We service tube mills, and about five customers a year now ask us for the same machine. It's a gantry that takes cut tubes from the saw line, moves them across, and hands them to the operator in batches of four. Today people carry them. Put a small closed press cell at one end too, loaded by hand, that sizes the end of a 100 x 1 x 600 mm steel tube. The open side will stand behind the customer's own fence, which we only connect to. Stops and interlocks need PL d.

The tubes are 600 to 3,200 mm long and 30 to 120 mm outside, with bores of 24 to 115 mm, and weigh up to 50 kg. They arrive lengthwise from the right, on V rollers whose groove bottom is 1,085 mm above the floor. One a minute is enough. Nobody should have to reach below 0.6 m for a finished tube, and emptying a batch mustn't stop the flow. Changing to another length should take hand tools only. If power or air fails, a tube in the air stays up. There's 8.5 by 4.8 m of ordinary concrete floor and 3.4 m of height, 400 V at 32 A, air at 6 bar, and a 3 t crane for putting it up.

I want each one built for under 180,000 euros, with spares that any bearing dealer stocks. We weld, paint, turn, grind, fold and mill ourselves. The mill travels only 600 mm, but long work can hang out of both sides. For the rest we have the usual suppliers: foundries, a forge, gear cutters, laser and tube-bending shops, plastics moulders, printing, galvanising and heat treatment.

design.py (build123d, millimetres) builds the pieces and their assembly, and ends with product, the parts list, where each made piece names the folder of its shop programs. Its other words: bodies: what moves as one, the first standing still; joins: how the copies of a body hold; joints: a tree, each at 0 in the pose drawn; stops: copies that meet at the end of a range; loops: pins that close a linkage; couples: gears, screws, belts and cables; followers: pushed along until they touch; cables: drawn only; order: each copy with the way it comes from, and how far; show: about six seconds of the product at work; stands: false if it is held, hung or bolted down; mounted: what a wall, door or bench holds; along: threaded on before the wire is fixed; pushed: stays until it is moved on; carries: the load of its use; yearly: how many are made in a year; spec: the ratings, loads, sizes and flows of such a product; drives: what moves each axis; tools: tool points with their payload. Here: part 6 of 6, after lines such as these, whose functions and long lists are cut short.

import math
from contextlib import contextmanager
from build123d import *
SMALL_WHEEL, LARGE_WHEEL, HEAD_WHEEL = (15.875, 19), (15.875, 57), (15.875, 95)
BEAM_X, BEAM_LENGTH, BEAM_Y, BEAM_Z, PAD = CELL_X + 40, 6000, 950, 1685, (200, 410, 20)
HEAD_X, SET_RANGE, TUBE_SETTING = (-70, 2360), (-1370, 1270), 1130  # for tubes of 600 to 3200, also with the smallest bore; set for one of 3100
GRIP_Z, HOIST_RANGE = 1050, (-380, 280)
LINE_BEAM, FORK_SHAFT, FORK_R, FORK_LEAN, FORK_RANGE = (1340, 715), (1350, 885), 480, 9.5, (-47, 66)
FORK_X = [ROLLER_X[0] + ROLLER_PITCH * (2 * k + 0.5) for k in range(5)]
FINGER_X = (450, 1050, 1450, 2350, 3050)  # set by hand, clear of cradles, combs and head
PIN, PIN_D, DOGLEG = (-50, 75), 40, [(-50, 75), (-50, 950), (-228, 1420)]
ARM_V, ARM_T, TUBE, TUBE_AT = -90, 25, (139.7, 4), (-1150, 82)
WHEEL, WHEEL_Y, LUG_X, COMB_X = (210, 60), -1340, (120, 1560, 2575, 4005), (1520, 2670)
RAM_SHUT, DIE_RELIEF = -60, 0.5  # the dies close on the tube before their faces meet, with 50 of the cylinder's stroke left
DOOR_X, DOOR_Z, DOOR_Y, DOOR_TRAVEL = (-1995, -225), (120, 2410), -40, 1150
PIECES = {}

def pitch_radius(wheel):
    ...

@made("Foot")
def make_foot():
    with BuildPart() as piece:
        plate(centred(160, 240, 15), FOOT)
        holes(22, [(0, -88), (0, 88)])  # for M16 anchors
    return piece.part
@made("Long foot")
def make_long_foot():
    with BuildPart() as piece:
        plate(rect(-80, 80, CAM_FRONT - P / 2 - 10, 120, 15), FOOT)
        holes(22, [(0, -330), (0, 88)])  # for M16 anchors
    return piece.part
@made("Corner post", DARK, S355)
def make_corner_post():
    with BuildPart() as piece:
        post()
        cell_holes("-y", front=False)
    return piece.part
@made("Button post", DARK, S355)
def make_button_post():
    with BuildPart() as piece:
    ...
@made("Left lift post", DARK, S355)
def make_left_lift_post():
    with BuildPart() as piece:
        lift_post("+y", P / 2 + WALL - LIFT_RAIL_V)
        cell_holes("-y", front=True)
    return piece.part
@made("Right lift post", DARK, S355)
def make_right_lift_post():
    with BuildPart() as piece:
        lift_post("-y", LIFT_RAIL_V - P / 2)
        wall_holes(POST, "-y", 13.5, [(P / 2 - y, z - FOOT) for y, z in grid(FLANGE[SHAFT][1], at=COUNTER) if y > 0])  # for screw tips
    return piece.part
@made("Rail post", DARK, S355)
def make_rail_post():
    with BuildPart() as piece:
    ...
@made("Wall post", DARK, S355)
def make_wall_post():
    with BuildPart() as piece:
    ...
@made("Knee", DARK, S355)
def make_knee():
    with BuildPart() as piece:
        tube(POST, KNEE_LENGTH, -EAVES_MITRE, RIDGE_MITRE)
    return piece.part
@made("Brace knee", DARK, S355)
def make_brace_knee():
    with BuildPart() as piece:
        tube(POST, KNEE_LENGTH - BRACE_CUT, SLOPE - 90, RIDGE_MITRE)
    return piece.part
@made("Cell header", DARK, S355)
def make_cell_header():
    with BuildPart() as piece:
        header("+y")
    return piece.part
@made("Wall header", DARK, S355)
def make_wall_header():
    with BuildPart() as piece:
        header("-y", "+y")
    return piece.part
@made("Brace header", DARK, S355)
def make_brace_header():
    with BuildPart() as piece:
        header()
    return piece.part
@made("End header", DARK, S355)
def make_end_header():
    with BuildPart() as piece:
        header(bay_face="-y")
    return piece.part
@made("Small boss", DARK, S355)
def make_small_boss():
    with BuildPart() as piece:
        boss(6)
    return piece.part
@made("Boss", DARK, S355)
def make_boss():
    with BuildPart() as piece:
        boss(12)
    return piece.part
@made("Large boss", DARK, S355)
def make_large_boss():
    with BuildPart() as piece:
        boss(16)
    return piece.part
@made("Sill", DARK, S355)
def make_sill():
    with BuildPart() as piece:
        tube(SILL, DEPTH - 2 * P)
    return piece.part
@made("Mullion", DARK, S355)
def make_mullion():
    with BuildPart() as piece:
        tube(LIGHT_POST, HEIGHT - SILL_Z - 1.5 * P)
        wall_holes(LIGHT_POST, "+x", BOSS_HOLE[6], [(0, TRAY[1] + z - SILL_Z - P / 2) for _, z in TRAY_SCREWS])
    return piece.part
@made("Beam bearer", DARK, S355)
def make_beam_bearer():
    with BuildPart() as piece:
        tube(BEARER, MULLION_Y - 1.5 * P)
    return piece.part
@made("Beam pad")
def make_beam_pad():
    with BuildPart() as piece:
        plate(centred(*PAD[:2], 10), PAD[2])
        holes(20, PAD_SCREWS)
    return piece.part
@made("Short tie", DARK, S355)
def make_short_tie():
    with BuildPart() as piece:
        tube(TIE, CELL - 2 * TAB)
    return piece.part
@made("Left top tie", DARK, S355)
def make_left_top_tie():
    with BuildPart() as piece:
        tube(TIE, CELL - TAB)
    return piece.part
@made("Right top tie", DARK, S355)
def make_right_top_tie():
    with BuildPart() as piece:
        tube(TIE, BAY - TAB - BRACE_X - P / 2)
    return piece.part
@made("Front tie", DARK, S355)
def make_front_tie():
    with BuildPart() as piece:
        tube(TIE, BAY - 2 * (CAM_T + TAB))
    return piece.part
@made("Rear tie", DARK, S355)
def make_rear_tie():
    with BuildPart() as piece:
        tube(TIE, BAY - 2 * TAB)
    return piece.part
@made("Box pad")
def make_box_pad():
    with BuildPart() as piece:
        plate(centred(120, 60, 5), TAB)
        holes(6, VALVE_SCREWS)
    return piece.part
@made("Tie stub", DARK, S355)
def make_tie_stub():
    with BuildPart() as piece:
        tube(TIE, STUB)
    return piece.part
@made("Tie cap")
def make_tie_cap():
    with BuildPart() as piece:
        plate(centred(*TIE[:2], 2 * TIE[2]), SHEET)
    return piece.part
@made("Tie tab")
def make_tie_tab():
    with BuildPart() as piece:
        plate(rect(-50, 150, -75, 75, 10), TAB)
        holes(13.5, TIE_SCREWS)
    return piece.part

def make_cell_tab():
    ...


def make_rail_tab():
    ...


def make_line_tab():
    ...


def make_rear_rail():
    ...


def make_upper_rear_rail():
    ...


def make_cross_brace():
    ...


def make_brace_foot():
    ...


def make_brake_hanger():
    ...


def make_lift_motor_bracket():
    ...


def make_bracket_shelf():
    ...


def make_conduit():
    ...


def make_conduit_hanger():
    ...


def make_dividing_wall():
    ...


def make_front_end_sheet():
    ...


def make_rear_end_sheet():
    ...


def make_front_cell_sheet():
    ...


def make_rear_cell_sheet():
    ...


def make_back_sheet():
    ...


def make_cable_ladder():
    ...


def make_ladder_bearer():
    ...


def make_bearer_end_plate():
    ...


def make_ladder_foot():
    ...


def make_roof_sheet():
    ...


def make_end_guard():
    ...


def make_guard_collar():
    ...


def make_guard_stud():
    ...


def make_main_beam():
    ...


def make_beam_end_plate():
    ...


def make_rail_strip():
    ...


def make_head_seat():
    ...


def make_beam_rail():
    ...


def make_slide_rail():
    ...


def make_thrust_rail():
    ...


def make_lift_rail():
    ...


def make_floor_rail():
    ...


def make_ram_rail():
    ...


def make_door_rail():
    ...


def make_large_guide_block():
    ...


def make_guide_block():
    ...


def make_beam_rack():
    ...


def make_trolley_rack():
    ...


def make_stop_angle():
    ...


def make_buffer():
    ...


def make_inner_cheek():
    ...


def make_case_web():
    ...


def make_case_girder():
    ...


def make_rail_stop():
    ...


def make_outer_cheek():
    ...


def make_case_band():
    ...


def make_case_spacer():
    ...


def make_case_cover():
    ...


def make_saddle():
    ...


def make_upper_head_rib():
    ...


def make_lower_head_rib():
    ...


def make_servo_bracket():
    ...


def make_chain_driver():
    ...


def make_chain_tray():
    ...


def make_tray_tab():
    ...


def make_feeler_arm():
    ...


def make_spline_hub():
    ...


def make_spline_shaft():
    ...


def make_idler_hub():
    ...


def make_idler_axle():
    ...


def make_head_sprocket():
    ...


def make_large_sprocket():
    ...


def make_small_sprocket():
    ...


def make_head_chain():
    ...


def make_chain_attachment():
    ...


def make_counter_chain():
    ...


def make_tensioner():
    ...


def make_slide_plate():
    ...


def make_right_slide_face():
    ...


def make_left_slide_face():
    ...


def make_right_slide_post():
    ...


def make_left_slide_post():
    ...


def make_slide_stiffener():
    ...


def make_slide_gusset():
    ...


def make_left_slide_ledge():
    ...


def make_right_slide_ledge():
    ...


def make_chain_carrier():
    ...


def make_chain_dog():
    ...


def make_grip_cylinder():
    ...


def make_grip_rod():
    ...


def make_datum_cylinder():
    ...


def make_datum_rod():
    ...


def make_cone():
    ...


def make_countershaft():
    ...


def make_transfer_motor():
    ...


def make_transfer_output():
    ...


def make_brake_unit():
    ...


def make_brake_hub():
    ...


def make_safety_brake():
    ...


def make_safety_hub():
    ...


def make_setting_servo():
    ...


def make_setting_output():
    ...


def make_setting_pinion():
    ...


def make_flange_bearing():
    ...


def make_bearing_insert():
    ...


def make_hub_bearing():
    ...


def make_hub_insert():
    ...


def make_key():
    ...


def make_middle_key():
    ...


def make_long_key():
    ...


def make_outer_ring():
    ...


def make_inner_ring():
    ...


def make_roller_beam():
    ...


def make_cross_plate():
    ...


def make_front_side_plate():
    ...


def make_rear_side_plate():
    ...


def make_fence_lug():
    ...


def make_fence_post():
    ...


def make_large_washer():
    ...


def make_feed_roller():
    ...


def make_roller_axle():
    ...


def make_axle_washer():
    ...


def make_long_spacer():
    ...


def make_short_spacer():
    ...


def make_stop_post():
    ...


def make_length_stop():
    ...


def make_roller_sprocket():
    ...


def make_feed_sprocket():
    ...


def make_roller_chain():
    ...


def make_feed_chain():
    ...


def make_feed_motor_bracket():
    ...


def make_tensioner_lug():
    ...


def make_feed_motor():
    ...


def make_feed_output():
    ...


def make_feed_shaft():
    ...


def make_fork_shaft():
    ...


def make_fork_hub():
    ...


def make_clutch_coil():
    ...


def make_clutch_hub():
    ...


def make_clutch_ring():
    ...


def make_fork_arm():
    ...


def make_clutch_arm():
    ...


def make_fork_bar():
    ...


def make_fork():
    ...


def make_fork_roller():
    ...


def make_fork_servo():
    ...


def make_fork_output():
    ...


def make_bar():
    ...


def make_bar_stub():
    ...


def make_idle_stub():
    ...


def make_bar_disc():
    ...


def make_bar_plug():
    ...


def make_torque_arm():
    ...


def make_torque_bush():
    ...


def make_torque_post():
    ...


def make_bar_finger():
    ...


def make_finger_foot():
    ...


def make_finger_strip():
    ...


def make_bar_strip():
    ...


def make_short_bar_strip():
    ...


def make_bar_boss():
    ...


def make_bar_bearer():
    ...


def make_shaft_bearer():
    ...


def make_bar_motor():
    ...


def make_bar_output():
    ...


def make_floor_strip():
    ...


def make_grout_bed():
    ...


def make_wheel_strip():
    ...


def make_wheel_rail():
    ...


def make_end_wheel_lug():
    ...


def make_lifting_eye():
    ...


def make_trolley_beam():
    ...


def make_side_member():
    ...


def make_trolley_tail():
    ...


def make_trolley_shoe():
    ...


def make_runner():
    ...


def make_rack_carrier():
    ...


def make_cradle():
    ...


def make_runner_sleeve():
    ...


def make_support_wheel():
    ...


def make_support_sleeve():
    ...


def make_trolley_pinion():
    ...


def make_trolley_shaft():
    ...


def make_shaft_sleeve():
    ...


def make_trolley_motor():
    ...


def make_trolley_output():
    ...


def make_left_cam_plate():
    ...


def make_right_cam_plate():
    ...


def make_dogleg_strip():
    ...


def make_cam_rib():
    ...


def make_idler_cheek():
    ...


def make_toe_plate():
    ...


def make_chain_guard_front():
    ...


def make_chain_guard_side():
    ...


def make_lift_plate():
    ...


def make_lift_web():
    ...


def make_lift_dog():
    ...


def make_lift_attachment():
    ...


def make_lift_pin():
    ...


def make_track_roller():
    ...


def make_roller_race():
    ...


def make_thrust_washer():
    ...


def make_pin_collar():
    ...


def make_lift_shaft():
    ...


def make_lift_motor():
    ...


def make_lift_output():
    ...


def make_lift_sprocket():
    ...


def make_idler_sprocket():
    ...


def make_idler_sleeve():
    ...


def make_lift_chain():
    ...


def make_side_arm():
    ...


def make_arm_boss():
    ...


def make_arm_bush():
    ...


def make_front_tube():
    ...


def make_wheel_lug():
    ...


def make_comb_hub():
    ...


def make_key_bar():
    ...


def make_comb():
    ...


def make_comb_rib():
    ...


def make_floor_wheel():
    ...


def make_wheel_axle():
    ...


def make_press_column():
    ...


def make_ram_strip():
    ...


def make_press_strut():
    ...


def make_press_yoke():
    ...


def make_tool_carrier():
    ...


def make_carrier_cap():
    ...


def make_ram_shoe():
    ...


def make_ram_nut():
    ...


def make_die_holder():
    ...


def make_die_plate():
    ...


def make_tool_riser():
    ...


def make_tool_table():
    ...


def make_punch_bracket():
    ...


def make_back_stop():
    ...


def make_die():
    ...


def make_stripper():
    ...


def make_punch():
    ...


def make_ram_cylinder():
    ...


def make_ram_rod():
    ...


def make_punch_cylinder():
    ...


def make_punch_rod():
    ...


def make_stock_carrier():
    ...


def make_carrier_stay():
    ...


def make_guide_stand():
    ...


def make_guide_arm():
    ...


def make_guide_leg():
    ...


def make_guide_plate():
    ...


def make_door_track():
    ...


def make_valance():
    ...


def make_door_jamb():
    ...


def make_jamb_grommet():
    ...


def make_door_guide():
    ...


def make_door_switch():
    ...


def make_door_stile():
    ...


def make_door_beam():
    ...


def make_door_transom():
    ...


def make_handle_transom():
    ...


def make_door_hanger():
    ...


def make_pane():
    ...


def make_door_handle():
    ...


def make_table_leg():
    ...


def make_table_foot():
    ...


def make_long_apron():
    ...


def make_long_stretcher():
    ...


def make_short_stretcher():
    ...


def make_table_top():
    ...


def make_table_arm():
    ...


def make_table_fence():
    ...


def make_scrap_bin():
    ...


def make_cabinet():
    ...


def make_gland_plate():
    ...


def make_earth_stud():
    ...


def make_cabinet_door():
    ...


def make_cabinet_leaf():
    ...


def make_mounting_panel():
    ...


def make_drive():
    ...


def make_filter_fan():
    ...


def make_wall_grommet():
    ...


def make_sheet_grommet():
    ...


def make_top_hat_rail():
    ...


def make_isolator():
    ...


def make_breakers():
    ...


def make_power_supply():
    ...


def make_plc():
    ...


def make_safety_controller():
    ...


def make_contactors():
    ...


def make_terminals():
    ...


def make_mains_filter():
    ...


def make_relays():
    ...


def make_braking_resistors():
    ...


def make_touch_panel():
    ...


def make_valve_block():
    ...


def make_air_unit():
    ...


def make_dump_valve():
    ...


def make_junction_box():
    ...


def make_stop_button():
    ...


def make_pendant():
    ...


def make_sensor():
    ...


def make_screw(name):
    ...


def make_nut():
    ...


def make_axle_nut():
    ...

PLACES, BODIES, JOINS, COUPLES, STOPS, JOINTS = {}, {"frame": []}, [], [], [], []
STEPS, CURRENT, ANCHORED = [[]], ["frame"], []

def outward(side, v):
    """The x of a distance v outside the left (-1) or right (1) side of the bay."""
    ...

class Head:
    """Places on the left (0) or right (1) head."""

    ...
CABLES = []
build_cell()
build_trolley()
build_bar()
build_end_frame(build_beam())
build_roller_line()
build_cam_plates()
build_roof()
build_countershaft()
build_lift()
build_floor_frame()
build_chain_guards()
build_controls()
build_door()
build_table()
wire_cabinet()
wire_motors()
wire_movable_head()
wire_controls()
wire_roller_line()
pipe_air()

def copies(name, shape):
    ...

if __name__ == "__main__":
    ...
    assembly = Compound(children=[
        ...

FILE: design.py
        *copies("Cell tab", make_cell_tab()),  # Cell tab
        *copies("Rail tab", make_rail_tab()),  # Rail tab
        *copies("Line tab", make_line_tab()),  # Line tab
        *copies("Rear rail", make_rear_rail()),  # Rear rail
        *copies("Upper rear rail", make_upper_rear_rail()),  # Upper rear rail
        *copies("Cross brace", make_cross_brace()),  # Cross brace
        *copies("Brace foot", make_brace_foot()),  # Brace foot
        *copies("Brake hanger", make_brake_hanger()),  # Brake hanger
        *copies("Lift motor bracket", make_lift_motor_bracket()),  # Lift motor bracket
        *copies("Bracket shelf", make_bracket_shelf()),  # Bracket shelf
        *copies("Conduit", make_conduit()),  # Conduit
        *copies("Conduit hanger", make_conduit_hanger()),  # Conduit hanger
        *copies("Dividing wall", make_dividing_wall()),  # Dividing wall
        *copies("Front end sheet", make_front_end_sheet()),  # Front end sheet
        *copies("Rear end sheet", make_rear_end_sheet()),  # Rear end sheet
        *copies("Front cell sheet", make_front_cell_sheet()),  # Front cell sheet
        *copies("Rear cell sheet", make_rear_cell_sheet()),  # Rear cell sheet
        *copies("Back sheet", make_back_sheet()),  # Back sheet
        *copies("Cable ladder", make_cable_ladder()),  # Cable ladder
        *copies("Ladder bearer", make_ladder_bearer()),  # Ladder bearer
        *copies("Bearer end plate", make_bearer_end_plate()),  # Bearer end plate
        *copies("Ladder foot", make_ladder_foot()),  # Ladder foot
        *copies("Roof sheet", make_roof_sheet()),  # Roof sheet
        *copies("End guard", make_end_guard()),  # End guard
        *copies("Guard collar", make_guard_collar()),  # Guard collar
        *copies("Guard stud", make_guard_stud()),  # Guard stud
        *copies("Main beam", make_main_beam()),  # Main beam
        *copies("Beam end plate", make_beam_end_plate()),  # Beam end plate
        *copies("Rail strip", make_rail_strip()),  # Rail strip
        *copies("Head seat", make_head_seat()),  # Head seat
        *copies("Beam rail", make_beam_rail()),  # Beam rail
        *copies("Slide rail", make_slide_rail()),  # Slide rail
        *copies("Thrust rail", make_thrust_rail()),  # Thrust rail
        *copies("Lift rail", make_lift_rail()),  # Lift rail
        *copies("Floor rail", make_floor_rail()),  # Floor rail
        *copies("Ram rail", make_ram_rail()),  # Ram rail
        *copies("Door rail", make_door_rail()),  # Door rail
        *copies("Large guide block", make_large_guide_block()),  # Large guide block
        *copies("Guide block", make_guide_block()),  # Guide block
        *copies("Beam rack", make_beam_rack()),  # Beam rack
        *copies("Trolley rack", make_trolley_rack()),  # Trolley rack
        *copies("Stop angle", make_stop_angle()),  # Stop angle
        *copies("Buffer", make_buffer()),  # Buffer
        *copies("Inner cheek", make_inner_cheek()),  # Inner cheek
        *copies("Case web", make_case_web()),  # Case web
        *copies("Case girder", make_case_girder()),  # Case girder
        *copies("Rail stop", make_rail_stop()),  # Rail stop
        *copies("Outer cheek", make_outer_cheek()),  # Outer cheek
        *copies("Case band", make_case_band()),  # Case band
        *copies("Case spacer", make_case_spacer()),  # Case spacer
        *copies("Case cover", make_case_cover()),  # Case cover
        *copies("Saddle", make_saddle()),  # Saddle
        *copies("Upper head rib", make_upper_head_rib()),  # Upper head rib
        *copies("Lower head rib", make_lower_head_rib()),  # Lower head rib
        *copies("Servo bracket", make_servo_bracket()),  # Servo bracket
        *copies("Chain driver", make_chain_driver()),  # Chain driver
        *copies("Chain tray", make_chain_tray()),  # Chain tray
        *copies("Tray tab", make_tray_tab()),  # Tray tab
        *copies("Feeler arm", make_feeler_arm()),  # Feeler arm
        *copies("Spline hub", make_spline_hub()),  # Spline hub
        *copies("Spline shaft", make_spline_shaft()),  # Spline shaft
        *copies("Idler hub", make_idler_hub()),  # Idler hub
        *copies("Idler axle", make_idler_axle()),  # Idler axle
        *copies("Head sprocket", make_head_sprocket()),  # Head sprocket
        *copies("Large sprocket", make_large_sprocket()),  # Large sprocket
        *copies("Small sprocket", make_small_sprocket()),  # Small sprocket
        *copies("Head chain", make_head_chain()),  # Head chain
        *copies("Chain attachment", make_chain_attachment()),  # Chain attachment
        *copies("Counter chain", make_counter_chain()),  # Counter chain
        *copies("Tensioner", make_tensioner()),  # Tensioner
        *copies("Slide plate", make_slide_plate()),  # Slide plate
        *copies("Right slide face", make_right_slide_face()),  # Right slide face
        *copies("Left slide face", make_left_slide_face()),  # Left slide face
        *copies("Right slide post", make_right_slide_post()),  # Right slide post
        *copies("Left slide post", make_left_slide_post()),  # Left slide post
        *copies("Slide stiffener", make_slide_stiffener()),  # Slide stiffener
        *copies("Slide gusset", make_slide_gusset()),  # Slide gusset
        *copies("Left slide ledge", make_left_slide_ledge()),  # Left slide ledge
        *copies("Right slide ledge", make_right_slide_ledge()),  # Right slide ledge
        *copies("Chain carrier", make_chain_carrier()),  # Chain carrier
        *copies("Chain dog", make_chain_dog()),  # Chain dog
        *copies("Grip cylinder", make_grip_cylinder()),  # Grip cylinder
        *copies("Grip rod", make_grip_rod()),  # Grip rod
        *copies("Datum cylinder", make_datum_cylinder()),  # Datum cylinder
        *copies("Datum rod", make_datum_rod()),  # Datum rod
        *copies("Cone", make_cone()),  # Cone
        *copies("Countershaft", make_countershaft()),  # Countershaft
        *copies("Transfer motor", make_transfer_motor()),  # Transfer motor
        *copies("Transfer output", make_transfer_output()),  # Transfer output
        *copies("Brake unit", make_brake_unit()),  # Brake unit
        *copies("Brake hub", make_brake_hub()),  # Brake hub
        *copies("Safety brake", make_safety_brake()),  # Safety brake
        *copies("Safety hub", make_safety_hub()),  # Safety hub
        *copies("Setting servo", make_setting_servo()),  # Setting servo
        *copies("Setting output", make_setting_output()),  # Setting output
        *copies("Setting pinion", make_setting_pinion()),  # Setting pinion
        *copies("Flange bearing", make_flange_bearing()),  # Flange bearing
        *copies("Bearing insert", make_bearing_insert()),  # Bearing insert
        *copies("Hub bearing", make_hub_bearing()),  # Hub bearing
        *copies("Hub insert", make_hub_insert()),  # Hub insert
        *copies("Key", make_key()),  # Key
        *copies("Middle key", make_middle_key()),  # Middle key
        *copies("Long key", make_long_key()),  # Long key
        *copies("Outer ring", make_outer_ring()),  # Outer ring
        *copies("Inner ring", make_inner_ring()),  # Inner ring
        *copies("Roller beam", make_roller_beam()),  # Roller beam
        *copies("Cross plate", make_cross_plate()),  # Cross plate
        *copies("Front side plate", make_front_side_plate()),  # Front side plate
        *copies("Rear side plate", make_rear_side_plate()),  # Rear side plate
        *copies("Fence lug", make_fence_lug()),  # Fence lug
        *copies("Fence post", make_fence_post()),  # Fence post
        *copies("Large washer", make_large_washer()),  # Large washer
        *copies("Feed roller", make_feed_roller()),  # Feed roller
        *copies("Roller axle", make_roller_axle()),  # Roller axle
        *copies("Axle washer", make_axle_washer()),  # Axle washer
        *copies("Long spacer", make_long_spacer()),  # Long spacer
        *copies("Short spacer", make_short_spacer()),  # Short spacer
        *copies("Stop post", make_stop_post()),  # Stop post
        *copies("Length stop", make_length_stop()),  # Length stop
        *copies("Roller sprocket", make_roller_sprocket()),  # Roller sprocket
        *copies("Feed sprocket", make_feed_sprocket()),  # Feed sprocket
        *copies("Roller chain", make_roller_chain()),  # Roller chain
        *copies("Feed chain", make_feed_chain()),  # Feed chain
        *copies("Feed motor bracket", make_feed_motor_bracket()),  # Feed motor bracket
        *copies("Tensioner lug", make_tensioner_lug()),  # Tensioner lug
        *copies("Feed motor", make_feed_motor()),  # Feed motor
        *copies("Feed output", make_feed_output()),  # Feed output
        *copies("Feed shaft", make_feed_shaft()),  # Feed shaft
        *copies("Fork shaft", make_fork_shaft()),  # Fork shaft
        *copies("Fork hub", make_fork_hub()),  # Fork hub
        *copies("Clutch coil", make_clutch_coil()),  # Clutch coil
        *copies("Clutch hub", make_clutch_hub()),  # Clutch hub
        *copies("Clutch ring", make_clutch_ring()),  # Clutch ring
        *copies("Fork arm", make_fork_arm()),  # Fork arm
        *copies("Clutch arm", make_clutch_arm()),  # Clutch arm
        *copies("Fork bar", make_fork_bar()),  # Fork bar
        *copies("Fork", make_fork()),  # Fork
        *copies("Fork roller", make_fork_roller()),  # Fork roller
        *copies("Fork servo", make_fork_servo()),  # Fork servo
        *copies("Fork output", make_fork_output()),  # Fork output
        *copies("Bar", make_bar()),  # Bar
        *copies("Bar stub", make_bar_stub()),  # Bar stub
        *copies("Idle stub", make_idle_stub()),  # Idle stub
        *copies("Bar disc", make_bar_disc()),  # Bar disc
        *copies("Bar plug", make_bar_plug()),  # Bar plug
        *copies("Torque arm", make_torque_arm()),  # Torque arm
        *copies("Torque bush", make_torque_bush()),  # Torque bush
        *copies("Torque post", make_torque_post()),  # Torque post
        *copies("Bar finger", make_bar_finger()),  # Bar finger
        *copies("Finger foot", make_finger_foot()),  # Finger foot
        *copies("Finger strip", make_finger_strip()),  # Finger strip
        *copies("Bar strip", make_bar_strip()),  # Bar strip
        *copies("Short bar strip", make_short_bar_strip()),  # Short bar strip
        *copies("Bar boss", make_bar_boss()),  # Bar boss
        *copies("Bar bearer", make_bar_bearer()),  # Bar bearer
        *copies("Shaft bearer", make_shaft_bearer()),  # Shaft bearer
        *copies("Bar motor", make_bar_motor()),  # Bar motor
        *copies("Bar output", make_bar_output()),  # Bar output
        *copies("Floor strip", make_floor_strip()),  # Floor strip
        *copies("Grout bed", make_grout_bed()),  # Grout bed
        *copies("Wheel strip", make_wheel_strip()),  # Wheel strip
        *copies("Wheel rail", make_wheel_rail()),  # Wheel rail
        *copies("End wheel lug", make_end_wheel_lug()),  # End wheel lug
        *copies("Lifting eye", make_lifting_eye()),  # Lifting eye
        *copies("Trolley beam", make_trolley_beam()),  # Trolley beam
        *copies("Side member", make_side_member()),  # Side member
        *copies("Trolley tail", make_trolley_tail()),  # Trolley tail
        *copies("Trolley shoe", make_trolley_shoe()),  # Trolley shoe
        *copies("Runner", make_runner()),  # Runner
        *copies("Rack carrier", make_rack_carrier()),  # Rack carrier
        *copies("Cradle", make_cradle()),  # Cradle
        *copies("Runner sleeve", make_runner_sleeve()),  # Runner sleeve
        *copies("Support wheel", make_support_wheel()),  # Support wheel
        *copies("Support sleeve", make_support_sleeve()),  # Support sleeve
        *copies("Trolley pinion", make_trolley_pinion()),  # Trolley pinion
        *copies("Trolley shaft", make_trolley_shaft()),  # Trolley shaft
        *copies("Shaft sleeve", make_shaft_sleeve()),  # Shaft sleeve
        *copies("Trolley motor", make_trolley_motor()),  # Trolley motor
        *copies("Trolley output", make_trolley_output()),  # Trolley output
        *copies("Left cam plate", make_left_cam_plate()),  # Left cam plate
        *copies("Right cam plate", make_right_cam_plate()),  # Right cam plate
        *copies("Dogleg strip", make_dogleg_strip()),  # Dogleg strip
        *copies("Cam rib", make_cam_rib()),  # Cam rib
        *copies("Idler cheek", make_idler_cheek()),  # Idler cheek
        *copies("Toe plate", make_toe_plate()),  # Toe plate
        *copies("Chain guard front", make_chain_guard_front()),  # Chain guard front
        *copies("Chain guard side", make_chain_guard_side()),  # Chain guard side
        *copies("Lift plate", make_lift_plate()),  # Lift plate
        *copies("Lift web", make_lift_web()),  # Lift web
        *copies("Lift dog", make_lift_dog()),  # Lift dog
        *copies("Lift attachment", make_lift_attachment()),  # Lift attachment
        *copies("Lift pin", make_lift_pin()),  # Lift pin
        *copies("Track roller", make_track_roller()),  # Track roller
        *copies("Roller race", make_roller_race()),  # Roller race
        *copies("Thrust washer", make_thrust_washer()),  # Thrust washer
        *copies("Pin collar", make_pin_collar()),  # Pin collar
        *copies("Lift shaft", make_lift_shaft()),  # Lift shaft
        *copies("Lift motor", make_lift_motor()),  # Lift motor
        *copies("Lift output", make_lift_output()),  # Lift output
        *copies("Lift sprocket", make_lift_sprocket()),  # Lift sprocket
        *copies("Idler sprocket", make_idler_sprocket()),  # Idler sprocket
        *copies("Idler sleeve", make_idler_sleeve()),  # Idler sleeve
        *copies("Lift chain", make_lift_chain()),  # Lift chain
        *copies("Side arm", make_side_arm()),  # Side arm
        *copies("Arm boss", make_arm_boss()),  # Arm boss
        *copies("Arm bush", make_arm_bush()),  # Arm bush
        *copies("Front tube", make_front_tube()),  # Front tube
        *copies("Wheel lug", make_wheel_lug()),  # Wheel lug
        *copies("Comb hub", make_comb_hub()),  # Comb hub
        *copies("Key bar", make_key_bar()),  # Key bar
        *copies("Comb", make_comb()),  # Comb
        *copies("Comb rib", make_comb_rib()),  # Comb rib
        *copies("Floor wheel", make_floor_wheel()),  # Floor wheel
        *copies("Wheel axle", make_wheel_axle()),  # Wheel axle
        *copies("Press column", make_press_column()),  # Press column
        *copies("Ram strip", make_ram_strip()),  # Ram strip
        *copies("Press strut", make_press_strut()),  # Press strut
        *copies("Press yoke", make_press_yoke()),  # Press yoke
        *copies("Tool carrier", make_tool_carrier()),  # Tool carrier
        *copies("Carrier cap", make_carrier_cap()),  # Carrier cap
        *copies("Ram shoe", make_ram_shoe()),  # Ram shoe
        *copies("Ram nut", make_ram_nut()),  # Ram nut
        *copies("Die holder", make_die_holder()),  # Die holder
        *copies("Die plate", make_die_plate()),  # Die plate
        *copies("Tool riser", make_tool_riser()),  # Tool riser
        *copies("Tool table", make_tool_table()),  # Tool table
        *copies("Punch bracket", make_punch_bracket()),  # Punch bracket
        *copies("Back stop", make_back_stop()),  # Back stop
        *copies("Die", make_die()),  # Die
        *copies("Stripper", make_stripper()),  # Stripper
        *copies("Punch", make_punch()),  # Punch
        *copies("Ram cylinder", make_ram_cylinder()),  # Ram cylinder
        *copies("Ram rod", make_ram_rod()),  # Ram rod
        *copies("Punch cylinder", make_punch_cylinder()),  # Punch cylinder
        *copies("Punch rod", make_punch_rod()),  # Punch rod
        *copies("Stock carrier", make_stock_carrier()),  # Stock carrier
        *copies("Carrier stay", make_carrier_stay()),  # Carrier stay
        *copies("Guide stand", make_guide_stand()),  # Guide stand
        *copies("Guide arm", make_guide_arm()),  # Guide arm
        *copies("Guide leg", make_guide_leg()),  # Guide leg
        *copies("Guide plate", make_guide_plate()),  # Guide plate
        *copies("Door track", make_door_track()),  # Door track
        *copies("Valance", make_valance()),  # Valance
        *copies("Door jamb", make_door_jamb()),  # Door jamb
        *copies("Jamb grommet", make_jamb_grommet()),  # Jamb grommet
        *copies("Door guide", make_door_guide()),  # Door guide
        *copies("Door switch", make_door_switch()),  # Door switch
        *copies("Door stile", make_door_stile()),  # Door stile
        *copies("Door beam", make_door_beam()),  # Door beam
        *copies("Door transom", make_door_transom()),  # Door transom
        *copies("Handle transom", make_handle_transom()),  # Handle transom
        *copies("Door hanger", make_door_hanger()),  # Door hanger
        *copies("Pane", make_pane()),  # Pane
        *copies("Door handle", make_door_handle()),  # Door handle
        *copies("Table leg", make_table_leg()),  # Table leg
        *copies("Table foot", make_table_foot()),  # Table foot
        *copies("Long apron", make_long_apron()),  # Long apron
        *copies("Long stretcher", make_long_stretcher()),  # Long stretcher
        *copies("Short stretcher", make_short_stretcher()),  # Short stretcher
        *copies("Table top", make_table_top()),  # Table top
        *copies("Table arm", make_table_arm()),  # Table arm
        *copies("Table fence", make_table_fence()),  # Table fence
        *copies("Scrap bin", make_scrap_bin()),  # Scrap bin
        *copies("Cabinet", make_cabinet()),  # Cabinet
        *copies("Gland plate", make_gland_plate()),  # Gland plate
        *copies("Earth stud", make_earth_stud()),  # Earth stud
        *copies("Cabinet door", make_cabinet_door()),  # Cabinet door
        *copies("Cabinet leaf", make_cabinet_leaf()),  # Cabinet leaf
        *copies("Mounting panel", make_mounting_panel()),  # Mounting panel
        *copies("Drive", make_drive()),  # Drive
        *copies("Filter fan", make_filter_fan()),  # Filter fan
        *copies("Wall grommet", make_wall_grommet()),  # Wall grommet
        *copies("Sheet grommet", make_sheet_grommet()),  # Sheet grommet
        *copies("Top hat rail", make_top_hat_rail()),  # Top hat rail
        *copies("Isolator", make_isolator()),  # Isolator
        *copies("Breakers", make_breakers()),  # Breakers
        *copies("Power supply", make_power_supply()),  # Power supply
        *copies("PLC", make_plc()),  # PLC
        *copies("Safety controller", make_safety_controller()),  # Safety controller
        *copies("Contactors", make_contactors()),  # Contactors
        *copies("Terminals", make_terminals()),  # Terminals
        *copies("Mains filter", make_mains_filter()),  # Mains filter
        *copies("Relays", make_relays()),  # Relays
        *copies("Braking resistors", make_braking_resistors()),  # Braking resistors
        *copies("Touch panel", make_touch_panel()),  # Touch panel
        *copies("Valve block", make_valve_block()),  # Valve block
        *copies("Air unit", make_air_unit()),  # Air unit
        *copies("Dump valve", make_dump_valve()),  # Dump valve
        *copies("Junction box", make_junction_box()),  # Junction box
        *copies("Stop button", make_stop_button()),  # Stop button
        *copies("Pendant", make_pendant()),  # Pendant
        *copies("Sensor", make_sensor()),  # Sensor
        *copies("Nut", make_nut()),  # Nut
        *copies("Axle nut", make_axle_nut()),  # Axle nut
        *copies("Screw M6x16", make_screw("ISO4762 M6x16")),  # Screw M6x16
        *copies("Screw M12x25", make_screw("ISO4762 M12x25")),  # Screw M12x25
        *copies("Button screw M6x10", make_screw("ISO7380 M6x10")),  # Button screw M6x10
        *copies("Set screw M10x16", make_screw("ISO4026 M10x16")),  # Set screw M10x16
        *copies("Screw M6x20", make_screw("ISO4762 M6x20")),  # Screw M6x20
        *copies("Screw M16x60", make_screw("ISO4762 M16x60")),  # Screw M16x60
        *copies("Set screw M8x12", make_screw("ISO4026 M8x12")),  # Set screw M8x12
        *copies("Screw M6x30", make_screw("ISO4762 M6x30")),  # Screw M6x30
        *copies("Screw M6x12", make_screw("ISO4762 M6x12")),  # Screw M6x12
        *copies("Screw M8x16", make_screw("ISO4762 M8x16")),  # Screw M8x16
        *copies("Screw M10x30", make_screw("ISO4762 M10x30")),  # Screw M10x30
        *copies("Set screw M8x10", make_screw("ISO4026 M8x10")),  # Set screw M8x10
        *copies("Set screw M8x8", make_screw("ISO4026 M8x8")),  # Set screw M8x8
        *copies("Screw M12x40", make_screw("ISO4762 M12x40")),  # Screw M12x40
        *copies("Screw M8x20", make_screw("ISO4762 M8x20")),  # Screw M8x20
        *copies("Screw M5x20", make_screw("ISO4762 M5x20")),  # Screw M5x20
        *copies("Screw M10x35", make_screw("ISO4762 M10x35")),  # Screw M10x35
        *copies("Screw M10x50", make_screw("ISO4762 M10x50")),  # Screw M10x50
        *copies("Screw M16x40", make_screw("ISO4762 M16x40")),  # Screw M16x40
        *copies("Screw M10x25", make_screw("ISO4762 M10x25")),  # Screw M10x25
        *copies("Button screw M8x12", make_screw("ISO7380 M8x12")),  # Button screw M8x12
        *copies("Screw M6x25", make_screw("ISO4762 M6x25")),  # Screw M6x25
        *copies("Screw M8x30", make_screw("ISO4762 M8x30")),  # Screw M8x30
        *copies("Screw M8x25", make_screw("ISO4762 M8x25")),  # Screw M8x25
        *copies("Screw M5x12", make_screw("ISO4762 M5x12")),  # Screw M5x12
        *copies("Screw M8x35", make_screw("ISO4762 M8x35")),  # Screw M8x35
        *copies("Screw M12x30", make_screw("ISO4762 M12x30")),  # Screw M12x30
        *copies("Screw M20x40", make_screw("ISO4762 M20x40")),  # Screw M20x40
        *copies("Screw M10x110", make_screw("ISO4762 M10x110")),  # Screw M10x110
        *copies("Screw M8x110", make_screw("ISO4762 M8x110")),  # Screw M8x110
        *copies("Screw M5x10", make_screw("ISO4762 M5x10")),  # Screw M5x10
        *copies("Screw M10x100", make_screw("ISO4762 M10x100")),  # Screw M10x100
        *copies("Button screw M8x20", make_screw("ISO7380 M8x20")),  # Button screw M8x20
        *copies("Screw M16x35", make_screw("ISO4762 M16x35")),  # Screw M16x35
        *copies("Screw M12x35", make_screw("ISO4762 M12x35")),  # Screw M12x35

        *copies("Screw M10x20", make_screw("ISO4762 M10x20")),  # Screw M10x20
        *copies("Set screw M12x25", make_screw("ISO4026 M12x25")),  # Set screw M12x25
        *copies("Button screw M10x20", make_screw("ISO7380 M10x20")),  # Button screw M10x20
        *copies("Button screw M8x10", make_screw("ISO7380 M8x10")),  # Button screw M8x10
    ])


def drive(name, by, rated, peak, speed, brake=True):
    return {"joint": name, "by": by, "rated": rated, "peak": peak, "speed": speed, "brake": brake}


def rise(z):
    """The angle of the spline shaft at which the cones stand at the height z."""
    return round(math.degrees((GRIP_Z - z) / pitch_radius(HEAD_WHEEL)), 1)


def depth(entry):
    return 0 if entry["on"] == "frame" else 1 + depth(next(j for j in JOINTS if j["moves"] == entry["on"]))


def links(couple):
    return 1 + max([links(c) for c in COUPLES if c["follows"] == couple["drive"]], default=0)


product = {
    "name": "Gantry handling machine for tubes",
    "yearly": 5,

    "pieces": PIECES,
    "bodies": BODIES,
    "joins": JOINS,
    "joints": sorted(JOINTS, key=depth),
    "stops": STOPS,
    "loops": [{"between": ["floor frame", "right pin"], "at": [outward(1, ARM_V - ARM_T / 2), *PIN], "axis": [1, 0, 0]},
              {"between": ["frame", "floor frame"], "type": "slot", "at": [LUG_X[1], WHEEL_Y, WHEEL[0] / 2], "axis": [1, 0, 0], "along": [0, 1, 0]}],
    "followers": [{"joint": "left pin", "between": ["Track roller-2", "Left cam plate-1"], "pushed": True},
                  {"joint": "right pin", "between": ["Track roller-4", "Right cam plate-1"], "pushed": True}],
    "couples": sorted(COUPLES, key=links),
    "cables": CABLES,
    "drives": [
        drive("feed", ["Feed motor-1", "Feed output-1"], 48, 90, 840, False),  # 0.75 kW, 1400 rpm, 10:1
        drive("forks", ["Fork servo-1", "Fork output-1"], 320, 600, 60),  # 2.4 N m, 160:1
        drive("setting", ["Setting servo-1", "Setting output-1"], 2150, 4500, 300),  # 65 N m on a pinion of 60
        drive("transfer", ["Transfer motor-1", "Transfer output-1"], 800, 1400, 70),  # 280 N m at the motor, chain 3:1; 0.29 m/s
        # The left grip has its end lock and the ram its rod lock; the right grip's brake is its pilot check valves
        drive("left grip", ["Datum cylinder-1", "Datum rod-1"], 1700, 1870, 100),
        drive("right grip", ["Grip cylinder-1", "Grip rod-1"], 1700, 1870, 100),
        drive("bar", ["Bar motor-1", "Bar output-1"], 450, 700, 25),
        drive("trolley", ["Trolley motor-1", "Trolley output-1"], 1500, 2600, 100),
        drive("lift", ["Lift motor-1", "Lift output-1"], 500, 850, 105),  # 0.14 m/s
        drive("ram", ["Ram cylinder-1", "Ram rod-1"], 4200, 4700, 100),
        drive("punch", ["Punch cylinder-1", "Punch rod-1"], 4200, 4700, 50, False),
    ],
    "tools": [{"on": f"Cone-{k + 1}", "at": list(Head(k).point(200, z=GRIP_Z)), "payload_kg": 25} for k in (0, 1)]  # one tube of 50 kg
    + [{"on": "Fork-5", "at": [FORK_X[2], FORK_SHAFT[0] + FORK_R * math.sin(math.radians(FORK_LEAN)), FORK_SHAFT[1] + FORK_R], "payload_kg": 50},
       {"on": "Bar finger-3", "at": [FINGER_X[2], BEAM_Y, 670], "payload_kg": 50},
       {"on": "Comb-1", "at": [COMB_X[0], -190, 140], "payload_kg": 200}],
    "carries": [{"on": ["Cradle-1", "Cradle-2"], "newtons": 4900}],  # five tubes, doubled for knocks
    "order": STEPS[0],
    "show": [
        {"move": {"forks": FORK_RANGE[0], "setting": TUBE_SETTING, "trolley": -755, "ram": 140}, "seconds": 0.6},
        {"move": {"door": -DOOR_TRAVEL}, "seconds": 0.2},  # the press is loaded by hand while the bay stands
        {"move": {"door": 0}, "seconds": 0.2},
        {"move": {"feed": -720, "transfer": rise(1126)}, "seconds": 0.4},  # a tube of 100 runs in
        {"move": {"forks": FORK_RANGE[1], "ram": RAM_SHUT}, "seconds": 0.5},
        {"move": {"left grip": 50, "punch": 80}, "seconds": 0.2},
        {"move": {"right grip": 33, "punch": 0}, "seconds": 0.2},
        {"move": {"transfer": rise(1328), "forks": 52, "ram": 0}, "seconds": 0.4},  # the forks follow as the tube leaves them
        {"move": {"forks": 0}, "seconds": 0.3},
        {"move": {"transfer": rise(675)}, "seconds": 0.6},
        {"move": {"left grip": 0, "right grip": 0}, "seconds": 0.3},
        {"move": {"bar": -55, "transfer": 0}, "seconds": 0.5},
        {"move": {"trolley": -455}, "seconds": 0.3},  # takes the tube off the fingers and brings the next pocket
        {"move": {"bar": 0}, "seconds": 0.3},
        {"move": {"trolley": -1395}, "seconds": 0.5},
        {"move": {"lift": 590, "trolley": -1325}, "seconds": 0.6},  # the combs empty the four front pockets; the rear one keeps a reject
        {"move": {"trolley": 0}, "seconds": 0.5},
        {"move": {"lift": 970}, "seconds": 0.6},  # the tubes are taken off the raised combs
        {"move": {"lift": 0, "setting": 0}, "seconds": 0.9},
    ],
    "stands": False,
    "mounted": ANCHORED,
    "spec": {"grams": 5_000_000, "volts": 400, "watts": 5500},
}
